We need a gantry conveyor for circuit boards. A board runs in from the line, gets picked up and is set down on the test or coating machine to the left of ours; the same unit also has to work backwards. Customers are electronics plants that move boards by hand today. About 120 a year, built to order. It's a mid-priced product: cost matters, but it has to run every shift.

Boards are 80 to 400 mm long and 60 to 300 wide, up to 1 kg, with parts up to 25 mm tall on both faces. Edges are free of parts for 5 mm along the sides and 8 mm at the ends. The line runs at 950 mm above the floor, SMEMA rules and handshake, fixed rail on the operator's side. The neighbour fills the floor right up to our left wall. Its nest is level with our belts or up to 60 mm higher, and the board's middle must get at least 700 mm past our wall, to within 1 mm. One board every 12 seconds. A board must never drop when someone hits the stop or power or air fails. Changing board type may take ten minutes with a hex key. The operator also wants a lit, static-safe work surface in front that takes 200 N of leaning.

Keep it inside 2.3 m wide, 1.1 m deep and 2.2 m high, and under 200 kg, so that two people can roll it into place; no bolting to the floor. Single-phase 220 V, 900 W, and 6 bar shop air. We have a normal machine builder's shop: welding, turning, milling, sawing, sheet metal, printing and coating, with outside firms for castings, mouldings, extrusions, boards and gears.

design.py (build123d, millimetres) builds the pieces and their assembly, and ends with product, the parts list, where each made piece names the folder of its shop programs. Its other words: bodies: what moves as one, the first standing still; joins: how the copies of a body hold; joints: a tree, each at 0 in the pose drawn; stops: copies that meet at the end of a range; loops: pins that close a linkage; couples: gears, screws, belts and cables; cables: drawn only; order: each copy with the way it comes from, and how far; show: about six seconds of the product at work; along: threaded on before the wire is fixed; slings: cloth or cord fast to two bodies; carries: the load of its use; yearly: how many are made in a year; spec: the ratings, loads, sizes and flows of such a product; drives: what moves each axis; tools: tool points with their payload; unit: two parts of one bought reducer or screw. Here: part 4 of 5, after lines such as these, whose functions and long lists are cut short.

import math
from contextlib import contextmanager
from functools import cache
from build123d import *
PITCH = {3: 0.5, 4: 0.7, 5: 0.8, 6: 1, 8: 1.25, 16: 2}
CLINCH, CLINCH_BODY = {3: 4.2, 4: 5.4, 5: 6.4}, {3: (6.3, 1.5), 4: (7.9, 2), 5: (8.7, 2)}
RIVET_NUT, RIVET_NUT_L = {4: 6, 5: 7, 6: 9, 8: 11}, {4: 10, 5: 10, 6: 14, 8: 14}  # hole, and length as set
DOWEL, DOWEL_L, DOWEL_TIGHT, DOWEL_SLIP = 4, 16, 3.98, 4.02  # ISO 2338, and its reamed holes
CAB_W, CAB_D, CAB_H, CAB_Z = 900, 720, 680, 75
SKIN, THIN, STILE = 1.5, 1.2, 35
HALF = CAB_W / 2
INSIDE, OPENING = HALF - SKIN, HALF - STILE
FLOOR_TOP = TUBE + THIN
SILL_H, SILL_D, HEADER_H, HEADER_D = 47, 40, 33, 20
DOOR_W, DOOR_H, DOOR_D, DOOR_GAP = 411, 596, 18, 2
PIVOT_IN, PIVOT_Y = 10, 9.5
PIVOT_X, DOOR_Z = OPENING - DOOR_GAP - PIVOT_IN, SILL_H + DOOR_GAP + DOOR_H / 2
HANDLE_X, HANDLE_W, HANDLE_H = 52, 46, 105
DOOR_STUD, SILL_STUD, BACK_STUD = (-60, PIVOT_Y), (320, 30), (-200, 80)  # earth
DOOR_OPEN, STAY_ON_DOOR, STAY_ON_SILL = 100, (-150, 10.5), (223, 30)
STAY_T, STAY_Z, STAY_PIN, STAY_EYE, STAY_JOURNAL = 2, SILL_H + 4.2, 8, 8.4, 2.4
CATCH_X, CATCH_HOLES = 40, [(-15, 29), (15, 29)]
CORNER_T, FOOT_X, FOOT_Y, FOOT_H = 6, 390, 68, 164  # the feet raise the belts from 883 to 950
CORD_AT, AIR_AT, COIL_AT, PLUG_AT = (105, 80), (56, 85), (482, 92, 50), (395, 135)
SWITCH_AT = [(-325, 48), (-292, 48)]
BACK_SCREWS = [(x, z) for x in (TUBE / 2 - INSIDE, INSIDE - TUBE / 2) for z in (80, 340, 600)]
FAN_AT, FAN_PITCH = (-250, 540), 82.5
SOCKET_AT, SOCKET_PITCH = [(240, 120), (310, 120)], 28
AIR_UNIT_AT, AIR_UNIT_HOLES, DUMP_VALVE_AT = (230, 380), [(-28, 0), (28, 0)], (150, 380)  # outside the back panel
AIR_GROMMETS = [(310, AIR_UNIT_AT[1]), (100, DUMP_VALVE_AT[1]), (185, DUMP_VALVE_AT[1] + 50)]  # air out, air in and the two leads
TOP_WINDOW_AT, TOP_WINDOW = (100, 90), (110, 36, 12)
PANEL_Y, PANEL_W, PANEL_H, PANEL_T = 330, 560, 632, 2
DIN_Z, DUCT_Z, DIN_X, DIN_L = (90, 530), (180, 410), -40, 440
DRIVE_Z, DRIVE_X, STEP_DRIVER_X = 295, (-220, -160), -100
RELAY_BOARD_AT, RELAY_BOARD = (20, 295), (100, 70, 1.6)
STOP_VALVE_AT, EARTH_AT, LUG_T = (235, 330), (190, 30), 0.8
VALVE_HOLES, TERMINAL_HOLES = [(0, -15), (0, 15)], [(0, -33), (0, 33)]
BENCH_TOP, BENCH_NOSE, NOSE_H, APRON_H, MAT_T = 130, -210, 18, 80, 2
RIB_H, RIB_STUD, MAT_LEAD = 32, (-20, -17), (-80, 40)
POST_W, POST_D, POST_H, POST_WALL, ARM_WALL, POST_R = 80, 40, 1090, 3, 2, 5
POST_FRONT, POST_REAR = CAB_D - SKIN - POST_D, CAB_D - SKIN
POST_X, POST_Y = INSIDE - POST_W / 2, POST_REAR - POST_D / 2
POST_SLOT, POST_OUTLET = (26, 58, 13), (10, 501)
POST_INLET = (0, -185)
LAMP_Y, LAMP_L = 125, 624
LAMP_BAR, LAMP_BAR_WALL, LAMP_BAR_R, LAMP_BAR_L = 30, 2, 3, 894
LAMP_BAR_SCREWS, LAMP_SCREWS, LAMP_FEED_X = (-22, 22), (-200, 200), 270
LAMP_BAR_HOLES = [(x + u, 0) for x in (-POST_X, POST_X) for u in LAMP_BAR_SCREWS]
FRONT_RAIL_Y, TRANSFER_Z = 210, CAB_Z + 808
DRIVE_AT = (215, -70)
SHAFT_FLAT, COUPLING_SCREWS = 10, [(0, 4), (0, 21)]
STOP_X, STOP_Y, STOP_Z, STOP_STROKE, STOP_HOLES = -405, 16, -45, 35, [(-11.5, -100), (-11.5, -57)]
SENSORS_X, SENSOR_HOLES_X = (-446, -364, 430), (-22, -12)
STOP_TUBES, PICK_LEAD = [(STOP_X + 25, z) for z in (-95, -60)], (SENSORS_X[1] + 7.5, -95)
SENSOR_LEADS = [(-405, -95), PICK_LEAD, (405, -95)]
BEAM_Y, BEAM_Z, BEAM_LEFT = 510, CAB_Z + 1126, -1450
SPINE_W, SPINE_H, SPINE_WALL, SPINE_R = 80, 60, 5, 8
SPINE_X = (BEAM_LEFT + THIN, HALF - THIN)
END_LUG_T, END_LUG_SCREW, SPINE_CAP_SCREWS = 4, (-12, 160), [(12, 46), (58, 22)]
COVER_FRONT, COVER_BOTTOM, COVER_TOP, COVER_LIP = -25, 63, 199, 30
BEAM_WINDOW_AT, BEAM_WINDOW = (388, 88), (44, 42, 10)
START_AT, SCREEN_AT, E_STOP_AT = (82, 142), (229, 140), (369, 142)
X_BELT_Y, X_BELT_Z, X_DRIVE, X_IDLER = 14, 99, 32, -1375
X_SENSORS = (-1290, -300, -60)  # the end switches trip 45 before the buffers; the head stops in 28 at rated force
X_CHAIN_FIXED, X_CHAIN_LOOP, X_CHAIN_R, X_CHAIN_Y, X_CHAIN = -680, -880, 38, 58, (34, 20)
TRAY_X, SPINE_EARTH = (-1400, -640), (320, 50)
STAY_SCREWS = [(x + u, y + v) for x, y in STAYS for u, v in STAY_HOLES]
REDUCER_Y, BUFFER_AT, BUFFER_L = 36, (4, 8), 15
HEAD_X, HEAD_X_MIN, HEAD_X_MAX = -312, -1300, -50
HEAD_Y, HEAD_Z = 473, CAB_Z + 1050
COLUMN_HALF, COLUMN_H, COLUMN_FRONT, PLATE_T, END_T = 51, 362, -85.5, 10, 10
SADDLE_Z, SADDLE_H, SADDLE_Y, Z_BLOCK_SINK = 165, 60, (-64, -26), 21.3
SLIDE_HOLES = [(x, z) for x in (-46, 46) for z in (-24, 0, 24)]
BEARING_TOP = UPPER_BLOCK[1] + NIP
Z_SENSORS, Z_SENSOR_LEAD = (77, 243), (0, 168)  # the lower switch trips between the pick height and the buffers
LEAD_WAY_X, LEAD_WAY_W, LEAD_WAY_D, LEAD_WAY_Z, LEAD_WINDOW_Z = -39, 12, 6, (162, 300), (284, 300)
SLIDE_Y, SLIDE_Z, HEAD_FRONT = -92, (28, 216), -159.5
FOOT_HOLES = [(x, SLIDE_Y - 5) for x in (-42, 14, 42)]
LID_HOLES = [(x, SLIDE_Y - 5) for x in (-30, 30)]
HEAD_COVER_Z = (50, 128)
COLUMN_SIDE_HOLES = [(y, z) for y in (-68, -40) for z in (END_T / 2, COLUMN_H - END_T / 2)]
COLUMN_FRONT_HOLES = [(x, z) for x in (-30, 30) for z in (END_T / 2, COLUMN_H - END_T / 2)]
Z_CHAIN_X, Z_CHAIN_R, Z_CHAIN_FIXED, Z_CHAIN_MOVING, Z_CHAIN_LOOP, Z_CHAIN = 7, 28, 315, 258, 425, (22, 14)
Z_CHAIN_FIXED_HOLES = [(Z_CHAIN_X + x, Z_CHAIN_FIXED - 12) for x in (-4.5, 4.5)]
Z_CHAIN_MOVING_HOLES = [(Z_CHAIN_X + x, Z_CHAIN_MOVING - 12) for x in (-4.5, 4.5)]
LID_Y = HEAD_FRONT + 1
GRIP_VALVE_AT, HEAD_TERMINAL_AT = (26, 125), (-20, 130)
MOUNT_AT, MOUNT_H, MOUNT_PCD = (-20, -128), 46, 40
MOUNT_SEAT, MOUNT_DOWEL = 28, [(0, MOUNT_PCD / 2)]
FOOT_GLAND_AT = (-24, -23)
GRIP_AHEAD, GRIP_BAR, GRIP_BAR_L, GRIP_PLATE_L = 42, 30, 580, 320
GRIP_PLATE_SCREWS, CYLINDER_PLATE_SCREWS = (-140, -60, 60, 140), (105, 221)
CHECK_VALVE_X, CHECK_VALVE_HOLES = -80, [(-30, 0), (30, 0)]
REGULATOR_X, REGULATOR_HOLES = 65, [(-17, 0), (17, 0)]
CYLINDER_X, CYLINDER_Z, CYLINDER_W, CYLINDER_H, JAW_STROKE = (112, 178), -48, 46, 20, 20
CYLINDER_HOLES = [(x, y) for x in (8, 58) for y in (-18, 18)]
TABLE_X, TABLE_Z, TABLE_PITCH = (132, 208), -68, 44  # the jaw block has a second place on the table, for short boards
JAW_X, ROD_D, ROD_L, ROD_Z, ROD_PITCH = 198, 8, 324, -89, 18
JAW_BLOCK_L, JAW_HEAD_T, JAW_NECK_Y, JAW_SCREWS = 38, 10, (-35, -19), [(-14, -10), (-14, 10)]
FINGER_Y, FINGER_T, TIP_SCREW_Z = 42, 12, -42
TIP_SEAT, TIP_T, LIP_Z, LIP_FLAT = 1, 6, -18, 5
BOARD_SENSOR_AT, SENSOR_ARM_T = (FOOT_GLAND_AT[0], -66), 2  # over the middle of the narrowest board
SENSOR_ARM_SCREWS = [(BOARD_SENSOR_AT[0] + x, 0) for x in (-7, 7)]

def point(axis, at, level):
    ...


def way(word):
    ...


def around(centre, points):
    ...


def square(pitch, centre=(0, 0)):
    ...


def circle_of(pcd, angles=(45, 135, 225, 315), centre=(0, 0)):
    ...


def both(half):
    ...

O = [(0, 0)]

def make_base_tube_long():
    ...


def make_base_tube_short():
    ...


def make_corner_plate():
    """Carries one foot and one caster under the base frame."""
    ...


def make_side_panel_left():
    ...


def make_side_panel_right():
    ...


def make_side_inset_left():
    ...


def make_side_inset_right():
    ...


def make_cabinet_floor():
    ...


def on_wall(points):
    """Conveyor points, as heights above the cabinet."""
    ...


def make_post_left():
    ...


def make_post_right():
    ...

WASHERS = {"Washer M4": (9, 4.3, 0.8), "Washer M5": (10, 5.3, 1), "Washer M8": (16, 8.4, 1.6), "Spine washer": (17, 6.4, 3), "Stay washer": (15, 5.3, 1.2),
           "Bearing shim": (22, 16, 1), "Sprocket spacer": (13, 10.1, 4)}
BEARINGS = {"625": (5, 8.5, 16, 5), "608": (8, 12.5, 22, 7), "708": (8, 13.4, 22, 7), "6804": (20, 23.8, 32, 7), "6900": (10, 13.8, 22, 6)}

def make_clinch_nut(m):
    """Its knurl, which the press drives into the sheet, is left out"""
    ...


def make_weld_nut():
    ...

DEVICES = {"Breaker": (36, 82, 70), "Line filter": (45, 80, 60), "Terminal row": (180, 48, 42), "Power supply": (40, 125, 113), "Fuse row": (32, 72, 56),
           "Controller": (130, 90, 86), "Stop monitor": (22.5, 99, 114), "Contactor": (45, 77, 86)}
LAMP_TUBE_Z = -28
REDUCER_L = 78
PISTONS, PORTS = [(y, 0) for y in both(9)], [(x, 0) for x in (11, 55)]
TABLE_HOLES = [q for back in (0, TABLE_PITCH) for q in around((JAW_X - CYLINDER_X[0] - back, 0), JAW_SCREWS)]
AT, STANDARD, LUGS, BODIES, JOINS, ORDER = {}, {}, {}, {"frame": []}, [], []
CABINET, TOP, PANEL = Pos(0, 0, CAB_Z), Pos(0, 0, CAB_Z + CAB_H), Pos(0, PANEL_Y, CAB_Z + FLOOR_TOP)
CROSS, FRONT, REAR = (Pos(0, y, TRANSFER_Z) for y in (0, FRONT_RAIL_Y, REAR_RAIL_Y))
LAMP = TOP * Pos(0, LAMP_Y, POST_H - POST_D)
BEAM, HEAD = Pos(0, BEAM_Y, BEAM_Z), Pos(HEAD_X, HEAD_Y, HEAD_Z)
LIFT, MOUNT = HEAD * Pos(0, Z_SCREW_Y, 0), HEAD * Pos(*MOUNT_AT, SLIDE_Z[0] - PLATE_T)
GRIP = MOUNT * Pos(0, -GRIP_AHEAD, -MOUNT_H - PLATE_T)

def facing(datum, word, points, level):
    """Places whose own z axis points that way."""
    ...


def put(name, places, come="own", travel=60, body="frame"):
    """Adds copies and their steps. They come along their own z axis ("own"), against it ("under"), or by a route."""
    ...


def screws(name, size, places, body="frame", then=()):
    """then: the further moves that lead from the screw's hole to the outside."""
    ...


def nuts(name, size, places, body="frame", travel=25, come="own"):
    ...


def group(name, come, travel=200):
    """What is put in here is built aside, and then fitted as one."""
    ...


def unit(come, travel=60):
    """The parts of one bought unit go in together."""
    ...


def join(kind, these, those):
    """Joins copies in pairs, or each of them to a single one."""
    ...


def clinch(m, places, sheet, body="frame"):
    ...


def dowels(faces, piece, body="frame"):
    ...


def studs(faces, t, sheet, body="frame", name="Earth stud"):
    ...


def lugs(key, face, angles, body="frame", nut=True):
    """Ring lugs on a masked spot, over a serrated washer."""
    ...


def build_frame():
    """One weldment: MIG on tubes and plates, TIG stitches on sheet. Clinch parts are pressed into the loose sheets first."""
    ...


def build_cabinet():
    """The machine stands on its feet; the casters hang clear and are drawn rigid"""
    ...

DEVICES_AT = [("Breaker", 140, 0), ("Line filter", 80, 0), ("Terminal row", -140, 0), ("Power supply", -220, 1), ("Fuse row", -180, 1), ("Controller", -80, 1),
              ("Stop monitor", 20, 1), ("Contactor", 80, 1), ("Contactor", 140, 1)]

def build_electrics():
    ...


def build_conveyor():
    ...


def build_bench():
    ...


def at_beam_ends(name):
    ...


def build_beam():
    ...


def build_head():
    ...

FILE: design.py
def build_covers():
    face = BEAM * Pos(0, COVER_FRONT, 0)
    with group("beam cover", "+Z", 300):
        lengths = put("Beam cover", BEAM) + put("Control housing", BEAM, "+X")
        join("weld", lengths[:1], lengths[1:])
        join("weld", at_beam_ends("End lug"), lengths)
        with unit("-Y"):
            join("snap", put("Touchscreen", face * Pos(SCREEN_AT[0], 0, SCREEN_AT[1])), lengths[1:])
            put("Screen glass", face * Pos(SCREEN_AT[0], 0, SCREEN_AT[1]))
        put("Legend ring", facing(face, "-Y", [START_AT, E_STOP_AT], 0))
        for names, at in ((("Start button", "Start lens"), START_AT), (("Stop button", "Stop mushroom"), E_STOP_AT)):
            with unit("-Y"):
                for name in names:
                    put(name, facing(face, "-Y", [at], -1))
        put("Button nut", facing(face, "+Y", [START_AT, E_STOP_AT], THIN), [(0, 50, 0), (0, 0, -200)])
    screws("Panel screw", "ISO7380 M4x8", facing(BEAM, "+Z", STAY_SCREWS, COVER_TOP))
    for side, x in zip(("-X", "+X"), (BEAM_LEFT, HALF)):
        s = way(side)[0]
        put("Beam end", BEAM * Pos(min(x, SPINE_X[1]), 0, 0), side)
        screws("Panel screw", "ISO7380 M4x8", facing(BEAM, side, [END_LUG_SCREW] + SPINE_CAP_SCREWS, x))
        put("Column side", HEAD * Pos(s * (COLUMN_HALF + 0.5), 0, 0), side, body="carriage")
        screws("Cover screw", "ISO7380 M3x8", facing(HEAD, side, COLUMN_SIDE_HOLES, s * (COLUMN_HALF + 1)), "carriage")
    with group("column front", "-Y"):
        clinch(3, facing(HEAD, "+Y", Z_CHAIN_FIXED_HOLES, COLUMN_FRONT), put("Column front", HEAD * Pos(0, COLUMN_FRONT, 0), body="carriage"), "carriage")
    screws("Cover screw", "ISO7380 M3x8", facing(HEAD, "-Y", COLUMN_FRONT_HOLES, COLUMN_FRONT - SKIN), "carriage")


def build_jaw(body, datum, s):
    """s: the side of the gripper, along x."""
    cylinder, jaw = datum * Pos(CYLINDER_X[0], 0, CYLINDER_Z), datum * Pos(JAW_X, 0, ROD_Z)
    with group(f"{body} cylinder", "-Z", 60):
        with unit("-Z"):
            put("Jaw cylinder", cylinder, body="slide")
            put("Jaw piston", cylinder, body=body)
        put("Cylinder plate", datum * Pos(CYLINDER_X[0], 0, -GRIP_BAR), "+Z", body="slide")
        screws("Cylinder screw", "ISO4762 M4x10", facing(cylinder, "+Z", CYLINDER_HOLES, CYLINDER_H / 2 + 3.5), "slide")
        ports = facing(GRIP, "+Y", [(s * (CYLINDER_X[0] + x), CYLINDER_Z) for x, _ in PORTS], CYLINDER_W / 2)
        put("Flow control", [at * Rot(0, 0, -90 * s) for at in ports], body="slide")
    screws("Setting screw", "ISO4762 M5x10", facing(datum, "-Z", [(x, 0) for x in CYLINDER_PLATE_SCREWS], -GRIP_BAR - 3), "slide")
    block, rods = GRIP * Pos(s * JAW_X, 0, ROD_Z), [(0, 0), (0, -ROD_PITCH)]
    put("Jaw block", block, "-Z", body=body)
    screws("Jaw screw", "ISO4762 M4x16", facing(jaw, "-Z", JAW_SCREWS, TABLE_Z - ROD_Z - JAW_HEAD_T), body)
    put("Jaw rod", facing(jaw, "+Y", rods, 0), "-Y", 220, body)
    screws("Set screw M4", "ISO4026 M4x6", facing(block, "+X", around((sum(JAW_NECK_Y) / 2, 0), rods), ROD_D / 2 + 6), body, [(20, 0, 0), (0, 0, -80)])
    for side in ("-Y", "+Y"):
        finger = Pos(0, way(side)[1] * FINGER_Y, 0) * jaw
        join("clamp", [f"Jaw rod-{len(AT['Jaw rod']) - k}" for k in (0, 1)], put("Finger", finger, side, 140, body))
        screws("Jaw screw", "ISO4762 M4x16", facing(finger, "+X", [(0, -ROD_PITCH / 2)], 9), body)
        put("Finger tip", finger * Pos(TIP_SEAT, 0, TIP_SCREW_Z), "-Z", body=body)
        screws("Tip screw", "ISO7380 M3x12", facing(finger, "-X", [(0, TIP_SCREW_Z)], TIP_SEAT - TIP_T), body)


def build_slide():
    face = HEAD * Pos(0, SLIDE_Y - PLATE_T, 0)
    put("Slide spacer", [HEAD * Pos(x, SLIDE_Y, SADDLE_Z) for x, _ in SLIDE_HOLES[::3]], "-Y", body="slide")
    with group("slide", "-Y"):
        put("Slide plate", HEAD * Pos(0, SLIDE_Y, 0), body="slide")
        put("Slide foot", MOUNT, "-Z", body="slide")
        screws("Mount screw", "ISO4762 M5x20", facing(HEAD, "-Z", FOOT_HOLES, SLIDE_Z[0] - PLATE_T), "slide")
        put("Sensor gland", facing(MOUNT, "-Z", [FOOT_GLAND_AT], 0), body="slide")
        with group("gripper mount", "-Z", 60):
            mount = put("Gripper mount", MOUNT * Pos(0, 0, -MOUNT_H), body="slide")
            dowels(facing(MOUNT, "+Z", MOUNT_DOWEL, 0) + facing(MOUNT, "-Z", MOUNT_DOWEL, -MOUNT_H), mount, "slide")
        put("Gripper plate", GRIP, "-Z", body="slide")
        screws("Mount screw", "ISO4762 M5x20", facing(MOUNT, "+Z", circle_of(MOUNT_PCD), PLATE_T) + facing(MOUNT, "-Z", circle_of(MOUNT_PCD), -MOUNT_H - PLATE_T), "slide")
        with group("sensor arm", "-Y", 60):
            put("Sensor arm", GRIP * Pos(0, 0, PLATE_T), body="slide")
            put("Board sensor", GRIP * Pos(*BOARD_SENSOR_AT, -2), "-Z", body="slide")
            nuts("Thin nut", "ISO4035 M12x1", facing(GRIP, "+Z", [BOARD_SENSOR_AT], PLATE_T + SENSOR_ARM_T) + facing(GRIP, "-Z", [BOARD_SENSOR_AT], PLATE_T), "slide", 40)
        screws("Panel screw", "ISO7380 M4x8", facing(GRIP, "+Z", SENSOR_ARM_SCREWS, PLATE_T + SENSOR_ARM_T), "slide")
        put("Solenoid valve", face * Pos(GRIP_VALVE_AT[0], 0, GRIP_VALVE_AT[1]), "-Y", body="slide")
        screws("Valve screw", "ISO4762 M3x35", facing(face, "-Y", around(GRIP_VALVE_AT, VALVE_HOLES), -27), "slide")
        put("Head terminal", face * Pos(HEAD_TERMINAL_AT[0], 0, HEAD_TERMINAL_AT[1]), "-Y", body="slide")
        screws("Cover screw", "ISO7380 M3x8", facing(face, "-Y", around(HEAD_TERMINAL_AT, TERMINAL_HOLES), -3), "slide")
    screws("Slide screw", "ISO4762 M4x40", facing(face, "-Y", around((0, SADDLE_Z), SLIDE_HOLES), 4.5), "slide")
    with group("gripper", [(0, 0, -30), (0, -500, 0)]):
        put("Gripper bar", GRIP * Pos(0, 0, -GRIP_BAR / 2), body="slide")
        under = [(s * x, 0) for s in (-1, 1) for x in CYLINDER_PLATE_SCREWS]
        put("Slot nut", facing(GRIP, "+Z", [(x, 0) for x in GRIP_PLATE_SCREWS], -2) + facing(GRIP, "-Z", under, 2 - GRIP_BAR), "+X", 530, "slide")
        for name, x, bolts in (("Check valve", CHECK_VALVE_X, CHECK_VALVE_HOLES), ("Grip regulator", REGULATOR_X, REGULATOR_HOLES)):
            (behind,) = facing(GRIP, "+Y", [(x, -GRIP_BAR / 2)], GRIP_BAR / 2)
            put("Slot nut", facing(behind, "+Z", bolts, -2), "+X", 450, "slide")
            put(name, behind, body="slide")
            screws("Slot screw", "ISO4762 M5x12", facing(behind, "+Z", bolts, 4.5), "slide")
        build_jaw("left jaw", GRIP * Rot(0, 0, 180), -1)
        build_jaw("right jaw", GRIP, 1)
    screws("Slot screw", "ISO4762 M5x12", facing(GRIP, "+Z", [(x, 0) for x in GRIP_PLATE_SCREWS], 4.5), "slide", [(0, 0, 10), (0, -200, 0)])
    with group("head lid", "-Y", 100):
        clinch(3, facing(HEAD, "-Y", Z_CHAIN_MOVING_HOLES, LID_Y), put("Head lid", HEAD * Pos(0, LID_Y, SLIDE_Z[1]), body="slide"), "slide")
    screws("Cover screw", "ISO7380 M3x8", facing(HEAD, "+Z", LID_HOLES, SLIDE_Z[1] + SKIN), "slide")
    loop = (Z_CHAIN_X, COLUMN_FRONT - SKIN - Z_CHAIN[1] / 2 - Z_CHAIN_R, Z_CHAIN_LOOP)
    put("Z chain", HEAD * Plane(loop, x_dir=way("-Z"), z_dir=way("-Y")).location, "+Z", 220, "carriage")
    screws("Chain screw", "ISO7380 M3x6", facing(HEAD, "-Y", Z_CHAIN_FIXED_HOLES, COLUMN_FRONT - SKIN - 2), "carriage")
    screws("Chain screw", "ISO7380 M3x6", facing(HEAD, "+Y", Z_CHAIN_MOVING_HOLES, LID_Y + SKIN + 2), "slide")
    put("Head cover", HEAD * Pos(0, HEAD_FRONT, 0), "-Y", 100, "slide")
    for side in ("-X", "+X"):
        screws("Cover screw", "ISO7380 M3x8", facing(HEAD, side, [(SLIDE_Y - 5, z) for z in HEAD_COVER_Z], way(side)[0] * (COLUMN_HALF + 1)), "slide")


def build_lamp():
    with group("lamp bar", "-Z", 60):
        bar = put("Lamp bar", LAMP)
        join("snap", put("Lamp grommet", LAMP * Pos(POST_X, 0, 0)), bar)
    screws("Lamp bar screw", "ISO7380 M5x12", facing(LAMP, "-Z", LAMP_BAR_HOLES, -LAMP_BAR_WALL))
    join("press", put("Bar plug", [q for side in ("-X", "+X") for q in facing(LAMP, side, [(0, -LAMP_BAR / 2)], way(side)[0] * LAMP_BAR_L / 2)]), bar)
    with unit("-Z"):
        put("Lamp fitting", LAMP * Pos(0, 0, -LAMP_BAR))
        put("Lamp tube", LAMP * Pos(0, 0, LAMP_TUBE_Z - LAMP_BAR))
    screws("Lamp screw", "ISO4762 M4x8", facing(LAMP, "+Z", [(x, 0) for x in LAMP_SCREWS], LAMP_BAR_WALL - LAMP_BAR), then=[(0, 0, 60)])


def build_door_stay(side, on_door, on_sill):
    line, ends = on_sill.position - on_door.position, ((on_door, "Door bush", f"{side} door"), (on_sill, "Sill bush", "frame"))
    way_in = [(0, 0, 40), (0, 800, 0)]
    for at, bush, body in ends:
        put(bush, at, way_in, body=body)
    put("Door stay", on_door * Rot(0, 0, math.degrees(math.atan2(line.Y, line.X))), way_in, body=f"{side} stay")
    for at, _, body in ends:
        put("Stay washer", at * Pos(0, 0, STAY_JOURNAL), way_in, body=body)
        nuts("Stay nut", "ISO7040 M5", at * Pos(0, 0, STAY_JOURNAL + WASHERS["Stay washer"][2]), body, come=way_in)


def build_doors():
    catches = [CABINET * Pos(x, 0, SILL_H) for x in both(CATCH_X)]
    put("Door catch", catches, "-Y")
    screws("Cover screw", "ISO7380 M3x8", [q for at in catches for q in facing(at, "+Z", CATCH_HOLES, 3)])
    put("Door washer", facing(CABINET, "+Z", [(x, PIVOT_Y) for x in both(PIVOT_X)], SILL_H), "-Y")
    for side, s in (("left", -1), ("right", 1)):
        body, x, hinge = f"{side} door", s * PIVOT_X, (s * (PIVOT_X + STAY_ON_DOOR[0]), STAY_ON_DOOR[1])
        at = CABINET * Pos(x, 0, DOOR_Z) * Rot(0, 180 * (x < 0), 0)
        flanges = facing(at, "+Z", [(0, PIVOT_Y)], THIN - DOOR_H / 2) + facing(at, "-Z", [(0, PIVOT_Y)], DOOR_H / 2 - THIN)
        with group(body, "-Y", 300):
            door = put("Door", at, body=body)
            clinch(5, flanges, door, body)
            stud = facing(CABINET, "+Z", [(x + s * DOOR_STUD[0], PIVOT_Y)], DOOR_Z - DOOR_H / 2 + THIN)
            studs(stud, THIN, door, body)
            lugs(body, stud[0], (180 * (x < 0),), body)
            studs(facing(CABINET, "+Z", [hinge], DOOR_Z - DOOR_H / 2 + THIN), THIN, door, body, "Stay stud")
            join("snap", put("Door handle", at * Pos(HANDLE_X - PIVOT_X, 0, 0), "-Y", body=body), door)
        for q in flanges:
            put("Pivot screw", q * Pos(0, 0, 2), [(0, 0, 40 * round(Plane(q).z_dir.Z)), (math.copysign(80, -x), 0, 0), (0, 800, 0)], body=body)
        build_door_stay(side, *facing(CABINET, "+Z", [hinge, (s * STAY_ON_SILL[0], STAY_ON_SILL[1])], STAY_Z))


def build_back():
    back = CABINET * Pos(0, CAB_D, 0)
    with group("back panel", "+Y"):
        stud = facing(back, "-Y", [BACK_STUD], 0)
        panel = put("Back panel", back)
        studs(stud, THIN, panel)
        clinch(4, facing(back, "-Y", around(AIR_UNIT_AT, AIR_UNIT_HOLES), 0), panel)
        clinch(3, facing(back, "-Y", around(DUMP_VALVE_AT, VALVE_HOLES), 0), panel)
        join("snap", put("Back grommet", facing(back, "+Y", AIR_GROMMETS, THIN)), panel)
        for name, (x, z) in (("Air unit", AIR_UNIT_AT), ("Dump valve", DUMP_VALVE_AT)):
            put(name, back * Pos(x, THIN, z) * Rot(0, 0, 180), "+Y")
        screws("Panel screw", "ISO7380 M4x8", facing(back, "+Y", around(AIR_UNIT_AT, AIR_UNIT_HOLES), THIN + 2))
        screws("Valve screw", "ISO4762 M3x35", facing(back, "+Y", around(DUMP_VALVE_AT, VALVE_HOLES), THIN + 27))
        lugs("back", stud[0], (180,))
        put("Fan", facing(back, "-Y", [FAN_AT], 0))
        screws("Back screw", "ISO7380 M4x12", facing(back, "+Y", square(FAN_PITCH, FAN_AT), THIN))
        put("Line socket", facing(back, "+Y", SOCKET_AT, 0), "under")
        screws("Cover screw", "ISO7380 M3x8", facing(back, "+Y", [q for at in SOCKET_AT for q in square(SOCKET_PITCH, at)[::3]], THIN))
    screws("Back screw", "ISO7380 M4x12", facing(back, "+Y", BACK_SCREWS, THIN))
    put("Mains plug", Pos(*PLUG_AT, 0), "+X", 200)


for stage in (build_frame, build_cabinet, build_doors, build_electrics, build_conveyor, build_bench, build_beam, build_head, build_covers, build_slide, build_lamp,
              build_back):
    stage()


# Cables and air tubes

LEAD, GREY_LEAD, EARTH, TUBING = "black rubber", "#8b8b96 rubber", "green rubber", "#a9adb3 plastic"
CABLES = []


def on(datum, *points, body="frame"):
    return [(body, (datum * Pos(*p)).position) for p in points]


def cable(d, finish, stations):
    """Straight runs between the stations, with bends of three diameters' radius or more."""
    points = [p for _, p in stations]
    runs = [(b - a).normalized() for a, b in zip(points, points[1:])]
    through = [(*stations[0], runs[0])]
    for (body, p), a, b in zip(stations[1:], runs, runs[1:]):
        back = 3.1 * d * math.tan(math.radians(a.get_angle(b) / 2))
        through += [(body, p - a * back, a), (body, p + b * back, b)] if back > 0.5 else [(body, p, b)]
    through.append((*stations[-1], runs[-1]))
    CABLES.append({"d": d, "finish": finish, "through": [[body, [round(c, 2) for c in p], [round(c, 4) for c in run]] for body, p, run in through]})


def terminal(name, x, side, lane):
    """A point on the upper (1) or lower (-1) face of a device on the electrical plate."""
    row = next(row for device, _, row in DEVICES_AT if device == name)
    return (x, lane, DIN_Z[row] + side * DEVICES[name][1] / 2)


def jumper(a, b, level, finish=LEAD):
    cable(3, finish, on(PANEL, a, (*a[:2], level), (*b[:2], level), b))


def riser(a, b, x, low, high):
    """From the lower duct to the upper one."""
    cable(4, LEAD, on(PANEL, a, (*a[:2], low), (x, a[1], low), (x, b[1], high), (*b[:2], high), b))


# Lanes in the right post, front to rear
LANES = [(x, row) for row in (-14, -9, -2, 4, 8.5, 13.5) for x in both(4.5)]


def in_post(k):
    """In at the right post's lower slot, and up lane k."""
    (x, row), (u, z) = LANES[k], POST_INLET
    return on(TOP * Pos(POST_X + u + x, 0, 0), (0, POST_FRONT - 30, z - 1.4 * row), (0, POST_Y + row, z - 1.4 * row), (0, POST_Y + row, 405))


def up_post(k, start):
    """From a terminal on the plate into the post."""
    way_up = in_post(k)
    x, _, level = way_up[0][1] - PANEL.position
    first = [(start[0], -175 - 9 * k, start[2]), (start[0], -175 - 9 * k, level)] if start[1] < -100 else [(*start[:2], level), (start[0], -150 - 9 * k, level)]
    return on(PANEL, start, *first, (x, first[-1][1], level)) + way_up


def to_beam(k, way_up):
    """On up the post, and out through its upper slot."""
    (x, row), (u, z) = LANES[k], POST_OUTLET
    return way_up + on(TOP * Pos(POST_X + u + x, 0, 0), (0, POST_Y + row, 445), (0, POST_Y + row, z + 1.4 * row), (0, POST_FRONT - 28, z + 1.4 * row))


def into_beam(k, way_up, lane):
    """Through the beam's back, as far as a lane along the spine."""
    x, z = BEAM_WINDOW_AT[0] + 2 * LANES[k][0], BEAM_WINDOW_AT[1] + LANES[k][1]
    return to_beam(k, way_up) + on(BEAM, (x, 100, z), (x, lane, z))


def along_beam(k, way_up, lane, high, track):
    """Over the X drive, along the spine and through the beam's chain to its moving end."""
    low, top = SPINE_H + 11, SPINE_H + 11 + 2 * X_CHAIN_R
    loop = [(X_CHAIN_LOOP + u, track, low + X_CHAIN_R + v) for u, v in circle_of(2 * X_CHAIN_R + 3, (255, 225, 195, 165, 135, 105))]
    return (into_beam(k, way_up, lane) + on(BEAM, (330, lane, 95), (200, lane, high), (0, lane, high))
            + on(BEAM, (-8, track, high - 45), (-8, track, low), (X_CHAIN_FIXED, track, low), *loop) + on(BEAM, (HEAD_X - 12, track, top), body="carriage"))


def to_slide(track, lane, high, x):
    """From the beam's chain up the groove behind the carriage plate, in over the lift's upper bearing, and through the head's chain."""
    y, top = BEAM_Y + track - HEAD_Y, BEAM_Z + SPINE_H + 11 + 2 * X_CHAIN_R - HEAD_Z
    middle = COLUMN_FRONT - SKIN - Z_CHAIN[1] / 2 - Z_CHAIN_R
    loop = [(x, middle + u, Z_CHAIN_LOOP + v) for u, v in circle_of(2 * Z_CHAIN_R, (15, 45, 75, 105, 135, 165))]
    groove, over, level = (LEAD_WAY_X + lane, -LEAD_WAY_D / 2), LEAD_WINDOW_Z[1] - 2, Z_CHAIN_FIXED - 27
    return (on(HEAD, (22, y, top), (22, y, high), (groove[0], y, high), (*groove, high), (*groove, over),
               (groove[0], lane - 58, over), (x, -63, level), (x, loop[0][1], level), *loop, body="carriage")
            + on(HEAD, (x, loop[-1][1], Z_CHAIN_MOVING), (x, loop[-1][1], 200), body="slide"))


def to_bench(k, start):
    """From the plate up through the cabinet's top, in lane k."""
    x = 60 + 9 * k
    return on(PANEL, start, (*start[:2], 605), (x, 90 - PANEL_Y, 605)) + on(TOP, (x, 90, 34 + 5 * (k % 4)))


def wire_supply():
    coil = Pos(*COIL_AT) * Rot(0, 0, 44)
    turns = [(u, -10 + k / 4, v) for k in range(70) for u, v in circle_of(80 + 10 * math.cos(k / 5.5), [10 - 22.5 * k])]
    inside = on(PANEL, terminal("Breaker", 140, -1, -25), (140, -25, 18), (330, -25, 18)) + on(CABINET, (390, *CORD_AT), (HALF, *CORD_AT), (HALF + 42, *CORD_AT))
    cable(7, LEAD, inside + on(coil, *turns, (-40, 16, -40)) + on(Pos(*PLUG_AT, 11), (20, 0, 0), (0, 0, 0)))
    for k, (device, x, (u, z)) in enumerate((("Breaker", 140, SWITCH_AT[0]), ("Line filter", 80, SWITCH_AT[0]), ("Terminal row", -60, SWITCH_AT[1]))):
        start = terminal(device, x, 1, -25)
        cable(5, LEAD, on(PANEL, start, (x, -25, 150), (60 + 9 * k, 90 - PANEL_Y, 150)) + on(TOP, (60 + 9 * k, 90, z - 6 + 6 * k), (u, 90, z - 6 + 6 * k), (u, 24, z - 6 + 6 * k)))
    jumper(terminal("Line filter", 80, -1, -25), terminal("Terminal row", -80, -1, -25), 30)
    riser(terminal("Terminal row", -220, 1, -15), terminal("Power supply", -220, -1, -15), -275, 172, 418)
    riser(terminal("Terminal row", -100, 1, -15), terminal("Contactor", 140, -1, -15), 195, 172, 418)
    jumper(terminal("Contactor", 140, 1, -25), terminal("Contactor", 80, 1, -25), 590)
    for x, lane in zip(DRIVE_X, (-14, -20)):
        jumper(terminal("Contactor", 80, -1, lane), (x, lane, DRIVE_Z + 70), 398)
        jumper(terminal("Controller", -120, -1, lane - 14), (x, lane - 14, DRIVE_Z + 70), 404, GREY_LEAD)
        jumper(terminal("Stop monitor", 13, -1, lane - 46), (x, lane - 46, DRIVE_Z + 70), 384, GREY_LEAD)  # safe torque off
    jumper(terminal("Power supply", -220, 1, -25), terminal("Fuse row", -190, 1, -25), 612)
    jumper(terminal("Fuse row", -180, -1, -14), terminal("Controller", -140, -1, -14), 424)
    jumper(terminal("Fuse row", -180, -1, -20), terminal("Stop monitor", 20, -1, -20), 424)
    for lane in (-26, -43):  # one fused way for the stepper driver, one for valves and brake
        jumper(terminal("Fuse row", -180, -1, lane), terminal("Contactor", 140, -1, lane), 424)
    jumper(terminal("Contactor", 80, -1, -40), (STEP_DRIVER_X, -40, DRIVE_Z + 48), 398)
    jumper(terminal("Controller", -60, -1, -46), (STEP_DRIVER_X, -46, DRIVE_Z + 48), 404, GREY_LEAD)
    for x, lane in ((65, -35), (125, -42)):
        jumper(terminal("Stop monitor", 20, 1, lane), terminal("Contactor", x, 1, lane), 598)
    for x, lane in ((14, -14), (26, -20)):  # the signal contact, and the start button's second contact
        jumper(terminal("Stop monitor", x, 1, lane), terminal("Controller", -22, 1, lane), 598, GREY_LEAD)
    jumper(terminal("Contactor", 95, 1, -50), terminal("Controller", -22, 1, -50), 604)  # the supply of the valve outputs
    board_x, board_z = RELAY_BOARD_AT
    jumper((DRIVE_X[1] + 10, -14, DRIVE_Z + 70), (board_x - 30, -14, board_z + 33), 380, GREY_LEAD)  # the lift drive's brake output
    jumper(terminal("Controller", -40, -1, -14), (board_x - 20, -14, board_z + 33), 410, GREY_LEAD)
    jumper(terminal("Contactor", 80, -1, -32), (board_x + 20, -14, board_z + 33), 416)
    for (x, z), u in zip(SOCKET_AT, (0, 28)):
        cable(5, GREY_LEAD, on(PANEL, (board_x + u, -14, board_z - 33), (board_x + u, -14, 228 + u / 4), (x + 60, -14, 228 + u / 4)) + on(CABINET, (x + 60, 400, 270), (x, 620, z), (x, CAB_D - 20, z)))
        start = terminal("Controller", -50 + u / 4, 1, -25)
        cable(3, GREY_LEAD, on(PANEL, start, (*start[:2], 592), (x + 70, -25 - u / 4, 592), (x + 70, -25 - u / 4, 250)) + on(CABINET, (x + 7, 620, z), (x + 7, CAB_D - 20, z)))
    cable(3, LEAD, on(PANEL, terminal("Fuse row", -175, 1, -15), (-175, -15, 620), (-300, -15, 620), (-300, -15, 580))
          + on(CABINET, (-300, 707, 620), (FAN_AT[0], 707, 620), (FAN_AT[0], 707, FAN_AT[1] + 46)))


def at_lug(key, k=0, body="frame"):
    """The last stretch into a lug's barrel."""
    return on(LUGS[key][k], (32, 0, 3), (18, 0, 2.5), body=body)


def wire_earth():
    """Plate, frame, doors, back panel, bench and spine have leads; covers and conveyor are bonded through their masked screw seats."""
    def from_row(x, side, level):
        return on(PANEL, terminal("Terminal row", x, side, -20), (x, -20, level))

    cable(3, EARTH, on(PANEL, (260, -25, 18)) + at_lug("plate"))
    cable(3, EARTH, from_row(-60, -1, 10) + on(PANEL, (100, -10, 10)) + at_lug("plate", 1))
    cable(3, EARTH, from_row(-140, -1, 2) + on(CABINET, (260, 80, FLOOR_TOP + 2)) + at_lug("right sill", 1))
    cable(3, EARTH, from_row(-200, -1, 12) + on(PANEL, (-300, -20, 12), (-340, 200, 3), (-300, 370, 30)) + at_lug("back"))
    way_up = from_row(-160, 1, 140) + on(PANEL, (-160, -110, 140), (404, -110, 140), (404, -110, 473)) + in_post(0)
    cable(3, EARTH, into_beam(0, way_up, SPINE_EARTH[1]) + at_lug("spine"))
    cable(3, EARTH, from_row(-120, 1, 146) + on(PANEL, (60, 80 - PANEL_Y, 146)) + on(TOP, (60, 80, 20), (60, 20, 105)) + at_lug("bench"))
    cable(2, LEAD, on(TOP, (*MAT_LEAD, BENCH_TOP - 4), (*MAT_LEAD, 112)) + at_lug("bench", 1))  # the mat's lead has 1 megohm in it
    for side, s in (("left", -1), ("right", 1)):
        door, sill = f"{side} door", f"{side} sill"
        cable(3, EARTH, at_lug(sill)[::-1] + on(CABINET, (s * SILL_STUD[0], 115, 45), (s * 375, 115, 45), (s * 375, 45, 54)) + at_lug(door, 0, door))  # a loop on the floor


def wire_beam():
    x_drive, z_drive = ([(x, -140, DRIVE_Z + z) for z in (-44, 0)] for x in DRIVE_X)
    for k, (start, along) in enumerate(zip(x_drive, (100, 70)), 2):
        y = REDUCER_Y + REDUCER_L + along
        cable(6, LEAD, to_beam(k, up_post(k, start)) + on(BEAM, (300, 146 - 8 * k, 40), (150, y, X_BELT_Z), (X_DRIVE + 40, y, X_BELT_Z)))
    for k, device, x, (u, z), y in ((6, "Stop monitor", 20, E_STOP_AT, 16), (7, "Controller", -30, SCREEN_AT, -1)):
        cable(4, LEAD, into_beam(k, up_post(k, terminal(device, x, -1, -55)), 62) + on(BEAM, (u, 62, z), (u, y, z)))
    reset = into_beam(1, up_post(1, (26, -121, 510)), 35)
    cable(3, LEAD, reset + on(BEAM, (START_AT[0], 35, START_AT[1]), (START_AT[0], 16, START_AT[1])))
    sensors = into_beam(9, up_post(9, terminal("Controller", -100, -1, -55)), 39) + on(BEAM, (330, 39, 95), (200, 39, 158), (0, 39, 158), (-4, 41, 135), (-4, 41, 63))
    cable(3, GREY_LEAD, sensors + on(BEAM, (X_SENSORS[2] - 5, 41, 63), (X_SENSORS[2] - 5, 29, 63)))
    for a, b in zip(X_SENSORS, X_SENSORS[1:]):
        cable(3, GREY_LEAD, on(BEAM, (b - 14, 24, 63), (a + 14, 24, 63)))
    cable(4, LEAD, on(PANEL, (RELAY_BOARD_AT[0] - 28, -14, RELAY_BOARD_AT[1] - 33), (RELAY_BOARD_AT[0] - 28, -14, 208), (DRIVE_X[1], -14, 208), (DRIVE_X[1], -14, DRIVE_Z - 70)))
    cable(7, GREY_LEAD, along_beam(4, up_post(4, z_drive[0]), 31, 172, 67)
          + on(HEAD, (22, 104, 223), (22, 150, 223), (22, 150, 272), (18, 70, 345), (0, 15, 376), (0, -15, 376), body="carriage"))
    cable(5, LEAD, along_beam(5, up_post(5, terminal("Controller", -70, -1, -55)), 23, 165, 56) + to_slide(56, -2.5, 169, 3.5)
          + on(HEAD, (HEAD_TERMINAL_AT[0], -112, 180), (HEAD_TERMINAL_AT[0], -112, HEAD_TERMINAL_AT[1] + 28), body="slide"))
    air = on(PANEL, (STOP_VALVE_AT[0] - 16, 16, STOP_VALVE_AT[1]), (STOP_VALVE_AT[0] - 16, 110, STOP_VALVE_AT[1]), (404, 270, 442)) + in_post(8)  # from a tee at the stop valve
    cable(4, TUBING, along_beam(8, air, 23, 180, 49) + to_slide(49, 3, 165, 10.5)
          + on(HEAD, (GRIP_VALVE_AT[0], -152, 160), (GRIP_VALVE_AT[0], -152, GRIP_VALVE_AT[1]), (GRIP_VALVE_AT[0], -129, GRIP_VALVE_AT[1]), body="slide"))
    (u, z), y, top = Z_SENSOR_LEAD, BEAM_Y + 44.5 - HEAD_Y, BEAM_Z + SPINE_H + 11 + 2 * X_CHAIN_R - HEAD_Z
    cable(3, GREY_LEAD, along_beam(10, up_post(10, terminal("Controller", -130, -1, -55)), 15, 158, 44.5)
          + on(HEAD, (32, y, top), (32, y, z), (32, 22, z), (u, 22, z), (u, -13, z), (u, -13, Z_SENSORS[0] + 14), body="carriage"))
    cable(3, GREY_LEAD, on(HEAD, (u, 0, z), (u, -13, z), (u, -13, Z_SENSORS[1] - 14), body="carriage"))
    switch_x, switch_z = SWITCH_AT[1]
    lane, high = (POST_X + LANES[11][0], POST_Y + LANES[11][1]), POST_H - POST_D / 2
    cable(5, LEAD, on(TOP, (switch_x + 8, 24, switch_z), (switch_x + 8, 82, switch_z), (136, 82, switch_z), (136, 82, -60), (lane[0], 200, -204)) + in_post(11)
          + on(TOP, (*lane, high), (POST_X, LAMP_Y, high), (POST_X, LAMP_Y, high - 37), (LAMP_FEED_X, LAMP_Y, high - 33), (LAMP_FEED_X, LAMP_Y, high - 50)))


def wire_gripper():
    """The tubes reach past their elbows and the switch leads hang in a bow, so that the cylinders can slide along the bar."""
    def to_port(s, port, lane):
        x = CYLINDER_X[0] + PORTS[port][0]
        return [(s * (x + 30), lane, CYLINDER_Z), (s * (x + 30), 31, CYLINDER_Z), (s * (x + 16), 31, CYLINDER_Z)]

    def from_check(u, z, lane):
        return [(CHECK_VALVE_X + u, 43, z), (CHECK_VALVE_X + u, lane, z)]

    x, y = MOUNT_AT
    for run in (from_check(8, -22, 66) + to_port(-1, 0, 66), from_check(8, -8, 72) + to_port(-1, 1, 72), from_check(18, -22, 72) + to_port(1, 0, 72),
                from_check(18, -8, 66) + [(REGULATOR_X - 39, 66, -15), (REGULATOR_X - 39, 27, -15), (REGULATOR_X - 25, 27, -15)],
                [(REGULATOR_X + 25, 27, -15), (REGULATOR_X + 39, 27, -15), (REGULATOR_X + 39, 66, -15)] + to_port(1, 1, 66)):
        cable(4, TUBING, on(GRIP, *run, body="slide"))
    for s in (-1, 1):
        down = on(HEAD, (GRIP_VALVE_AT[0] - 9, y + 3, 125 + 6 * s), (x - 3 * s, y + 3, 125 + 6 * s), body="slide")
        cable(4, TUBING, down + on(GRIP, (-3 * s, GRIP_AHEAD + 3, 5 * s - 18), (-26, 35, 5 * s - 18), (CHECK_VALVE_X + 44, 35, 5 * s - 18), body="slide"))
        bow = [(3, GRIP_AHEAD - 3), (20, -15), (50, 30), (80, 0), (CYLINDER_X[0], 0)]
        cable(2.5, LEAD, on(HEAD, (x + 3 * s, -112, 102), (x + 3 * s, -112, 80), (x + 3 * s, y - 3, 50), body="slide")
              + on(GRIP, *[(s * u, v, CYLINDER_Z + 6) for u, v in bow], body="slide"))
    for v in both(50):
        plug, clamp = (GRIP_VALVE_AT[0] - 8, -137, GRIP_VALVE_AT[1] + v), (HEAD_TERMINAL_AT[0] + 7, -120, HEAD_TERMINAL_AT[1] + 0.4 * v)
        cable(2.5, LEAD, on(HEAD, plug, (clamp[0], *plug[1:]), (clamp[0], plug[1], clamp[2]), clamp, body="slide"))
    (gland,) = around(MOUNT_AT, [FOOT_GLAND_AT])
    cable(3, LEAD, on(HEAD, (x - 10, -112, 102), (x - 10, -112, 85), (*gland, 45), (*gland, -3), body="slide") + on(GRIP, (*BOARD_SENSOR_AT, 35), (*BOARD_SENSOR_AT, 24), body="slide"))


def wire_conveyor():
    round_stop, spare_loop = [(-405, 187, 33), (-445, 187, 24)], [(405, 200, 33), (435, 212, 24), (435, 215, 54), (412, 218, 54), (412, 224, 24)]
    for k, (x, (hole, z), via) in enumerate(zip(SENSORS_X, on_wall(SENSOR_LEADS), (round_stop, [], spare_loop)), 3):
        under = (x + 7.5, FRONT_RAIL_Y + 22, via[-1][2] if via else z)
        cable(3, LEAD, to_bench(k, terminal("Controller", -120 + 20 * k, 1, -40)) + on(TOP, (hole, 105, z), *via, under) + on(FRONT, (x + 7.5, 22, -85)))
    motor_x, motor_z = on_wall([DRIVE_AT])[0]
    cable(5, GREY_LEAD, on(PANEL, (STEP_DRIVER_X, -86, DRIVE_Z), (STEP_DRIVER_X, -120, DRIVE_Z), (114, 90 - PANEL_Y, DRIVE_Z)) + on(TOP, (114, 90, motor_z), (motor_x, 90, motor_z), (motor_x, 124, motor_z)))
    (valve_x, valve_z), edge = STOP_VALVE_AT, PANEL_W / 2 + 12
    for v, lane in ((50, 62), (-50, 72)):
        cable(3, LEAD, on(PANEL, terminal("Controller", -20 + v / 25, -1, -48), (-20 + v / 25, -48, 450), (edge + v / 25, -lane, 450), (edge + v / 25, lane, 450),
                          (valve_x, lane, valve_z + v), (valve_x, PANEL_T + 45, valve_z + v)))
    for k, (s, (x, z)) in enumerate(zip((-1, 1), on_wall(STOP_TUBES)), 7):
        way_round = [(valve_x, PANEL_T + 27), (valve_x, 50), (edge, 50), (edge, -70), (60 + 9 * k, 96 - PANEL_Y)]
        cable(4, TUBING, on(PANEL, *[(*q, valve_z + 6 * s) for q in way_round]) + on(TOP, (60 + 9 * k, 96, 64 + 3 * s), (x, 125, z), (x, 228, z), (STOP_X + 11, 228, z)))

def wire_air():
    """From the inlet out through the back panel to the air unit and the dump valve, and in again behind the electrical plate."""
    back, (unit_x, z), valve_x = CABINET * Pos(0, CAB_D + THIN, 0), AIR_UNIT_AT, DUMP_VALVE_AT[0]
    (out_x, _), (in_x, _), (lead_x, lead_z) = AIR_GROMMETS
    cable(8, TUBING, on(CABINET, (INSIDE - 22, *AIR_AT), (350, *AIR_AT), (350, 300, AIR_AT[1]), (400, 420, AIR_AT[1]), (400, 580, z))
          + on(back, (out_x, -70, z), (out_x, 24, z), (unit_x + 20, 24, z)))
    cable(6, TUBING, on(back, (unit_x - 20, 21, z), (valve_x + 9, 21, z)))
    cable(6, TUBING, on(back, (valve_x - 9, 21, z), (in_x, 21, z), (in_x, -60, z)) + on(PANEL, (in_x, 16, STOP_VALVE_AT[1]), (STOP_VALVE_AT[0] - 9, 16, STOP_VALVE_AT[1])))
    for s, finish, start, end in ((-1, LEAD, terminal("Contactor", 95, -1, -36), [(lead_x - 2, 35, lead_z), (valve_x + 8, 35, lead_z)]),
                                  (1, GREY_LEAD, terminal("Controller", -36, -1, -42), [(lead_x + 2, 14, lead_z), (lead_x + 2, 14, z + 12), (unit_x - 20, 14, z + 12)])):
        cable(3, finish, on(PANEL, start, (*start[:2], 444), (302 + 2 * s, start[1], 444), (302 + 2 * s, 100, 444)) + on(back, (lead_x + 2 * s, -50, lead_z), *end))


for stage in (wire_supply, wire_earth, wire_beam, wire_gripper, wire_conveyor, wire_air):
    stage()


# Pieces

PAINT, ALU, STEEL, ZINC, BLACK = "#c6c7c0 paint", "aluminium", "steel", "zinc steel", "black plastic"
MADE = {
    ("steel DC01", PAINT): ["Side panel left", "Side panel right", "Cabinet floor", "Door sill", "Cabinet top", "Back panel", "Door", "Deck cheek", "Arm cap", "Chain cover",
                            "Bench top", "Bench rib", "Bench apron", "Bench cheek left", "Bench cheek right", "Fascia", "Beam cover", "Control housing", "Beam end", "Beam back",
                            "Cover stay", "Chain tray", "Column side", "Column front", "Head cover", "Head lid", "Side inset left", "Side inset right"],
    ("mild steel S235", PAINT): ["Base tube long", "Base tube short", "Corner plate", "Deck", "Post left", "Post right", "Lamp arm", "Bracket back",
                                 "Bracket seat", "Bracket gusset", "Spine", "Spine cap", "End lug", "Park lug"],
    ("galvanised steel DX51D", ZINC): ["Electrical plate", "Sensor bracket", "End sensor bracket", "Chain bracket", "Bearing retainer", "Sleeve retainer", "Pulley guard", "Nip guard",
                                       "Sensor arm", "Lead cover", "Door stay"],
    ("mild steel S235", ZINC): ["Tensioner nut"],
    ("aluminium 6063-T6", ALU): ["Lamp bar", "Front rail", "Rear rail", "Guide cap", "X profile", "Gripper bar"],
    ("aluminium 6061-T6", ALU): ["Front carrier", "Rear carrier", "Carrier spacer", "Idler", "Drive pulley", "Bearing housing", "Stop collar", "Drive housing", "Idler fork",
                                 "Carriage plate", "Belt arm", "Belt clamp", "Column foot", "Column cap", "Lower bearing block", "Upper bearing block", "Motor plate", "Saddle",
                                 "Slide spacer", "Slide plate", "Slide foot", "Gripper mount", "Gripper plate", "Cylinder plate", "Jaw block", "Finger", "Tension block",
                                 "Guard spacer", "Bar support", "Pulley support"],
    ("stainless steel 303", "stainless steel"): ["Idler spacer", "Pulley spacer", "Jaw rod", "Door bush", "Sill bush", "Bearing spacer"],
    ("stainless steel 304", "stainless steel"): ["Belt bed"],
    ("steel C45", "chrome"): ["Guide bar", "Square shaft"],
    ("phosphor bronze", "bronze"): ["Guide bush", "Sleeve pulley"],
    ("acetal (POM)", BLACK): ["Stop head", "Finger tip"],
    ("rubber NBR", "#2f9c88 rubber"): ["Mat"],
    ("FR4", "green plastic"): ["Relay board"],
}


def threads(d, axis, points, span, male=False, pitch=None):
    return [{"male": male, "d": d, "pitch": pitch or PITCH[d], "from": point(axis, at, span[0]), "to": point(axis, at, span[1])} for at in points]


def buy(what, finish, grams, screwed=(), **more):
    return {"bought": what, "finish": finish, "grams": grams, **({"threads": screwed} if screwed else {}), **more}


CASTER = "swivel caster 50 mm, 80 kg"
LAMP_SET = "T8 LED batten 220 V 9 W with reflector and tube"
STEPPER = "stepper motor NEMA 23, 57 x 76, 1.8 N m, 24 V 3 A, shaft 8 x 32 with flat"
WIDTH_SET = "lead screw Tr16x4 x 720 with machined ends and bronze flange nut"
SECOND_SET = "lead screw Tr16x4 x 490 with machined ends and bronze flange nut"
STOP_SET = "air cylinder, free mount, 16 x 35, with throttles"
X_GUIDE = "linear guide EGR20 x 1410 with two blocks EGH20SA"
Z_GUIDE = "linear guide MGN15 x 190 with block MGN15H"
REDUCER = "planetary reducer PLE60, 3:1, with keyed input hub"
X_SERVO = "AC servo motor 60 mm, 220 V 400 W, 1.27 N m, 17-bit encoder"
Z_SERVO = "AC servo motor 40 mm, 220 V 100 W, 0.32 N m, with 24 V brake and 17-bit encoder"
BALL_SCREW = "ball screw 1210 x 246 with machined ends and flange nut"
SLIDE_TABLE = "slide table air cylinder 12 x 20, twin pistons and ball guide, pitch moment 11 N m, with reed switches and port plugs"
SCREEN = "touchscreen 4.3 inch, 24 V 4 W"
START = "lit push button 22 mm, green, 24 V"
E_STOP = "emergency stop button 22 mm, 2 NC"
ANGULAR = "angular contact bearing 708, 8 x 22 x 7"
BUTTON_THREAD = threads(22, "Z", O, (0, -14), male=True, pitch=1)

BOUGHT = {
    **{f"Clinch nut M{m}": {"bought": f"CLINCH M{m}"} for m in CLINCH},
    **{f"Washer M{m}": {"bought": f"ISO7089 M{m}"} for m in (4, 5, 8)},
    "Earth stud": {"bought": "STUD M5x12"},
    "Stay stud": {"bought": "STUD M5x16"},
    "Standoff": {"bought": "STANDOFF M3x10"},
    "Idler pin": {"bought": "ISO2338 10x40"},
    "Dowel": {"bought": f"ISO2338 {DOWEL}x{DOWEL_L}"},
    "Stop pad": {"bought": "FOOT 10x3"},
    "Cord gland": {"bought": "GLAND M16", "finish": BLACK},
    **{f"Bearing {size} {ring}": {"bought": f"BEARING {size}"} for size in BEARINGS for ring in ("inner", "outer")},
    "Bearing 708 inner": buy(ANGULAR, STEEL, 4),
    "Bearing 708 outer": buy(ANGULAR, STEEL, 8),
    "Pivot screw": buy("dog-point socket screw M5x8", STEEL, 3, threads(5, "Z", O, (0, -3.2), male=True)),
    "Idler screw": buy("extra-low-head socket screw M5x16, head 1.5 high and turned to 8.5", STEEL, 3, threads(5, "Z", O, (0, -16), male=True)),
    "Weld nut": buy("weld nut DIN 929 M16", STEEL, 30, threads(16, "Z", O, (0, 13)), material="mild steel S235"),
    **{f"Rivet nut M{m}": buy(f"knurled rivet nut M{m}, flush head", ZINC, m - 3, threads(m, "Z", O, (m + 1 - length, -length)), set=True) for m, length in RIVET_NUT_L.items()},
    **{f"{place} grommet": buy(f"rubber edge grommet {size[0]} x {size[1]}", "black rubber", 4, material="rubber")
       for place, size in (("Post", POST_SLOT), ("Top", TOP_WINDOW), ("Beam", BEAM_WINDOW))},
    "Apron bush": buy("snap-in nylon bush 10 x 14", BLACK, 1, material="PA6"),
    "Circlip": buy("circlip DIN 471, 20 x 1.2", "blackened steel", 1.3, material="spring steel", flexible=True),
    "Screw lock nut": buy("self-locking bearing nut M8x1", "blackened steel", 6, threads(8, "Z", O, (0, 6.5), pitch=1)),
    "Grip regulator": buy("miniature regulator 0.5 to 4 bar with return check valve, tube 4", "grey plastic", 50),
    "Mat stud": buy("earthing press stud 9 mm with conductive adhesive", "nickel", 1, material="brass C260"),
    "Earth lock washer": buy("serrated lock washer DIN 6798 A 5.3", ZINC, 0.3),
    "Spine washer": buy("heavy washer DIN 7349, 6.4 x 17 x 3", ZINC, 4.6),
    "Stay washer": buy("large washer ISO 7093, 5.3 x 15 x 1.2", ZINC, 1.5),
    "Bearing shim": buy("shim ring DIN 988, 16 x 22 x 1", STEEL, 1.4),
    "Sprocket spacer": buy("bearing spacer 10 x 13 x 4", STEEL, 1.7),
    "Earth lug": buy("ring cable lug M5 for 1.5 mm2", "nickel", 1, material="copper"),
    "Deck grommet": buy("rubber grommet 10 x 14 x 3", "black rubber", 1, material="rubber"),
    "Lamp grommet": buy("rubber grommet 10 x 14 x 2", "black rubber", 1, material="rubber"),
    "Back grommet": buy("rubber grommet 10 x 14 x 1.2", "black rubber", 1, material="rubber"),
    "Mains plug": buy("mains plug 250 V 10 A, three pins", BLACK, 40),
    "Door washer": buy("nylon washer 4.3 x 9 x 2", "white plastic", 0.1, material="PA6"),
    "Slot nut": buy("slot nut M5 for slot 8", ZINC, 8, threads(5, "Z", O, (1.5, -4.5))),
    "Buffer": buy("rubber buffer 15 x 15 with M4 stud", "black rubber", 5, threads(4, "Z", O, (0, -8), male=True)),
    "Levelling foot": buy("levelling foot 80 mm, M16 x 125, steel with rubber sole", "black paint", 420, threads(16, "Z", O, (39, FOOT_H), male=True)),
    "Caster fork": buy(CASTER, "blackened steel", 230),
    "Caster wheel": buy(CASTER, "#77775a plastic", 80),
    "Door handle": buy("recessed snap-in handle 105 x 46", BLACK, 20, material="ABS"),
    "Door catch": buy("magnetic door catch 40 N", "white plastic", 18),
    "Rocker switch": buy("rocker switch, two poles, 250 V 16 A", BLACK, 14),
    "Air inlet": buy("bulkhead push-in fitting 8 mm, M12x1", BLACK, 12, threads(12, "Z", O, (0, -22), male=True, pitch=1)),
    "Fan": buy("fan 92 x 25, 24 V 3 W", BLACK, 90, threads(4, "Z", square(FAN_PITCH), (0, 25))),
    "Line socket": buy("SMEMA socket, round, 14 pins, metal flange", "black paint", 30, threads(3, "Z", square(SOCKET_PITCH), (0, -4))),
    "DIN rail": buy("mounting rail EN 60715 35 x 7.5 x 440", ZINC, 150),
    "Wire duct": buy("slotted wire duct 40 x 50 x 440", "grey plastic", 100),
    "Breaker": buy("circuit breaker and isolator, two poles, 230 V C10", "white plastic", 220),
    "Line filter": buy("line filter 250 V 10 A", ZINC, 250),
    "Terminal row": buy("row of terminal blocks 2.5 mm2 with earth terminals", "grey plastic", 280),
    "Power supply": buy("power supply 220 V to 24 V 150 W", ALU, 600),
    "Fuse row": buy("four fuse terminals with fuses 5 x 20, three of 2 A and one of 4 A", BLACK, 80),
    "Controller": buy("PLC 24 V 8 W, 24 inputs, 16 transistor outputs, 3 pulse channels", "dark grey plastic", 550),
    "Stop monitor": buy("safety relay 24 V 2 W, two channels, three safety contacts and a signal contact", "yellow plastic", 180),
    "Contactor": buy("contactor 9 A, four poles, coil 24 V 2.4 W", "grey plastic", 330),
    "Servo drive": buy("servo drive 220 V, 2.8 A, 8.4 A peak, with safe torque off, dynamic brake and brake output", "dark grey plastic", 850),
    "Stepper driver": buy("stepper driver 24 V, 4.2 A", "black paint", 280),
    "Air unit": buy("filter regulator G1/4 with gauge, drain cock, pressure switch and bracket", "grey plastic", 300),
    "Solenoid valve": buy("5/2 valve, two solenoids 24 V 2.5 W, with push-in fittings and silencers", ALU, 170),
    "Dump valve": buy("3/2 valve, spring return to exhaust, solenoid 24 V 2.5 W, with push-in fittings and silencer", ALU, 110),
    "Lamp fitting": buy(LAMP_SET, "#d9dce6 paint", 520, threads(4, "Z", [(x, 0) for x in LAMP_SCREWS], (0, -8))),
    "Lamp tube": buy(LAMP_SET, "white plastic", 110),
    "Bar plug": buy("ribbed tube plug 30 x 30", BLACK, 4, material="HDPE"),
    "Belt motor": buy(STEPPER, "black paint", 800),
    "Belt motor shaft": buy(STEPPER, STEEL, 250),
    "Shaft coupling": buy("flexible jaw coupling 20 x 25 for set screws, bored 8 right through, 5 N m", ALU, 18, threads(4, "Y", COUPLING_SCREWS, (-10, -4))),
    "Width screw": buy(WIDTH_SET, STEEL, 735),
    "Width nut": buy(WIDTH_SET, "bronze", 110),
    "Second screw": buy(SECOND_SET, STEEL, 590),
    "Second nut": buy(SECOND_SET, "bronze", 110),
    "Sprocket": buy("sprocket 04C, 20 teeth, bore 10", "blackened steel", 80, threads(5, "Y", [(0, -9)], (-11, -5))),
    "Width chain": buy("roller chain 04C, 231 links with one offset link", "blackened steel", 220),
    "Handwheel": buy("phenolic handwheel 76 mm with folding handle, bore 10", BLACK, 130, threads(5, "Y", [(0, 10)], (-13, -5))),
    "Edge belt": buy("endless elastic dissipative flat belt 5 x 1.5, 1870 long before it is stretched on", "#28403c rubber", 18, material="TPU"),
    "Stop cylinder": buy(STOP_SET, ALU, 110),
    "Stop piston": buy(STOP_SET, STEEL, 20, threads(5, "Z", O, (0, 10), male=True)),
    "Photo sensor": buy("photoelectric sensor 24 V, diffuse", "#1668c4 plastic", 20),
    "X rail": buy(X_GUIDE, STEEL, 2930),
    "X block": buy(X_GUIDE, STEEL, 150, threads(5, "Y", [(0, z) for z in both(16)], (-28, -21))),
    "Z rail": buy(Z_GUIDE, STEEL, 200),
    "Z block": buy(Z_GUIDE, STEEL, 92, threads(3, "Y", square(25), (-16, -12))),
    "X pulley": buy("toothed pulley HTD 5M, 25 teeth, bore 14 with keyway, hub turned to a journal of 20", ALU, 80, threads(4, "Y", O, (-17, -9.3))),
    "Return pulley": buy("toothed idler HTD 5M, 25 teeth, bore 22", ALU, 45),
    "X belt": buy("toothed belt HTD 5M x 15, steel cords", "black rubber", 180, material="TPU"),
    "Reducer": buy(REDUCER, ALU, 520, threads(5, "Z", circle_of(52), (0, 10)) + threads(5, "Z", circle_of(70), (REDUCER_L, REDUCER_L - 12))),
    "Reducer output": buy(REDUCER, STEEL, 290),
    "Reducer input": buy(REDUCER, STEEL, 140),
    "X motor": buy(X_SERVO, "black paint", 920),
    "X motor shaft": buy(X_SERVO, STEEL, 380),
    "Limit switch": buy("flat inductive proximity switch 24 V, range 4 mm on all metals", BLACK, 8),
    "X chain": buy("cable chain 17 x 31, R38, with end brackets and tie combs", BLACK, 290, material="PA6", flexible=True),
    "Z chain": buy("cable chain 11 x 19, R28, with end brackets and tie combs", BLACK, 60, material="PA6", flexible=True),
    "Touchscreen": buy(SCREEN, "#5c6070 plastic", 220),
    "Screen glass": buy(SCREEN, "#232838 plastic", 30),
    "Legend ring": buy("legend ring 60 x 22", "#e2d21e plastic", 3),
    "Start button": buy(START, "#4f8a2c plastic", 35, BUTTON_THREAD),
    "Start lens": buy(START, "#e6ffe0 plastic", 3),
    "Stop button": buy(E_STOP, BLACK, 40, BUTTON_THREAD),
    "Stop mushroom": buy(E_STOP, "#c8141e plastic", 12),
    "Button nut": buy("ring nut M22x1", BLACK, 2, threads(22, "Z", O, (0, 6), pitch=1)),
    "Z motor": buy(Z_SERVO, "black paint", 350),
    "Z brake": buy(Z_SERVO, ALU, 110),
    "Z encoder": buy(Z_SERVO, BLACK, 60),
    "Z motor shaft": buy(Z_SERVO, STEEL, 120),
    "Ball screw": buy(BALL_SCREW, STEEL, 190, threads(8, "Z", O, (BEARING_TOP - 1, BEARING_TOP + 7), male=True, pitch=1)),
    "Ball nut": buy(BALL_SCREW, STEEL, 140),
    "Coupling": buy("clamp coupling 20 x 25, bores 6 and 8", ALU, 18),
    "Head terminal": buy("plug-in terminal block, 10 poles", "green plastic", 35),
    "Jaw cylinder": buy(SLIDE_TABLE, ALU, 170, [thread for s in (-1, 1) for thread in threads(5, "Y", PORTS, (s * CYLINDER_W / 2, s * (CYLINDER_W / 2 - 5)))]
                        + threads(4, "Z", CYLINDER_HOLES, (CYLINDER_H / 2, 2.8))),
    "Jaw piston": buy(SLIDE_TABLE, STEEL, 210, threads(4, "Z", TABLE_HOLES, (TABLE_Z - CYLINDER_Z, TABLE_Z - CYLINDER_Z + 8))),
    "Flow control": buy("flow control elbow M5, tube 4", BLACK, 7, threads(5, "Z", O, (0, -4), male=True)),
    "Check valve": buy("double pilot check valve with push-in fittings, tube 4", ALU, 150),
    "Sensor gland": buy("cable gland M6 for a lead of 3", BLACK, 2, threads(6, "Z", O, (0, -5), male=True)),
    "Board sensor": buy("photoelectric sensor M12, 24 V, with background suppression", "nickel", 25, threads(12, "Z", O, (-24, 26), male=True, pitch=1)),
}

if __name__ == "__main__":
    assembly = Compound(children=[
        *[at * make_base_tube_long() for at in AT["Base tube long"]],  # Base tube long
        *[at * make_base_tube_short() for at in AT["Base tube short"]],  # Base tube short
        *[at * make_corner_plate() for at in AT["Corner plate"]],  # Corner plate
        *[at * make_weld_nut() for at in AT["Weld nut"]],  # Weld nut
        *[at * make_cabinet_floor() for at in AT["Cabinet floor"]],  # Cabinet floor
        *[at * make_clinch_nut(5) for at in AT["Clinch nut M5"]],  # Clinch nut M5
        *[at * make_post_left() for at in AT["Post left"]],  # Post left
        *[at * make_post_right() for at in AT["Post right"]],  # Post right
        *[at * make_side_inset_left() for at in AT["Side inset left"]],  # Side inset left
        *[at * make_side_inset_right() for at in AT["Side inset right"]],  # Side inset right
        *[at * make_side_panel_left() for at in AT["Side panel left"]],  # Side panel left
        *[at * make_side_panel_right() for at in AT["Side panel right"]],  # Side panel right
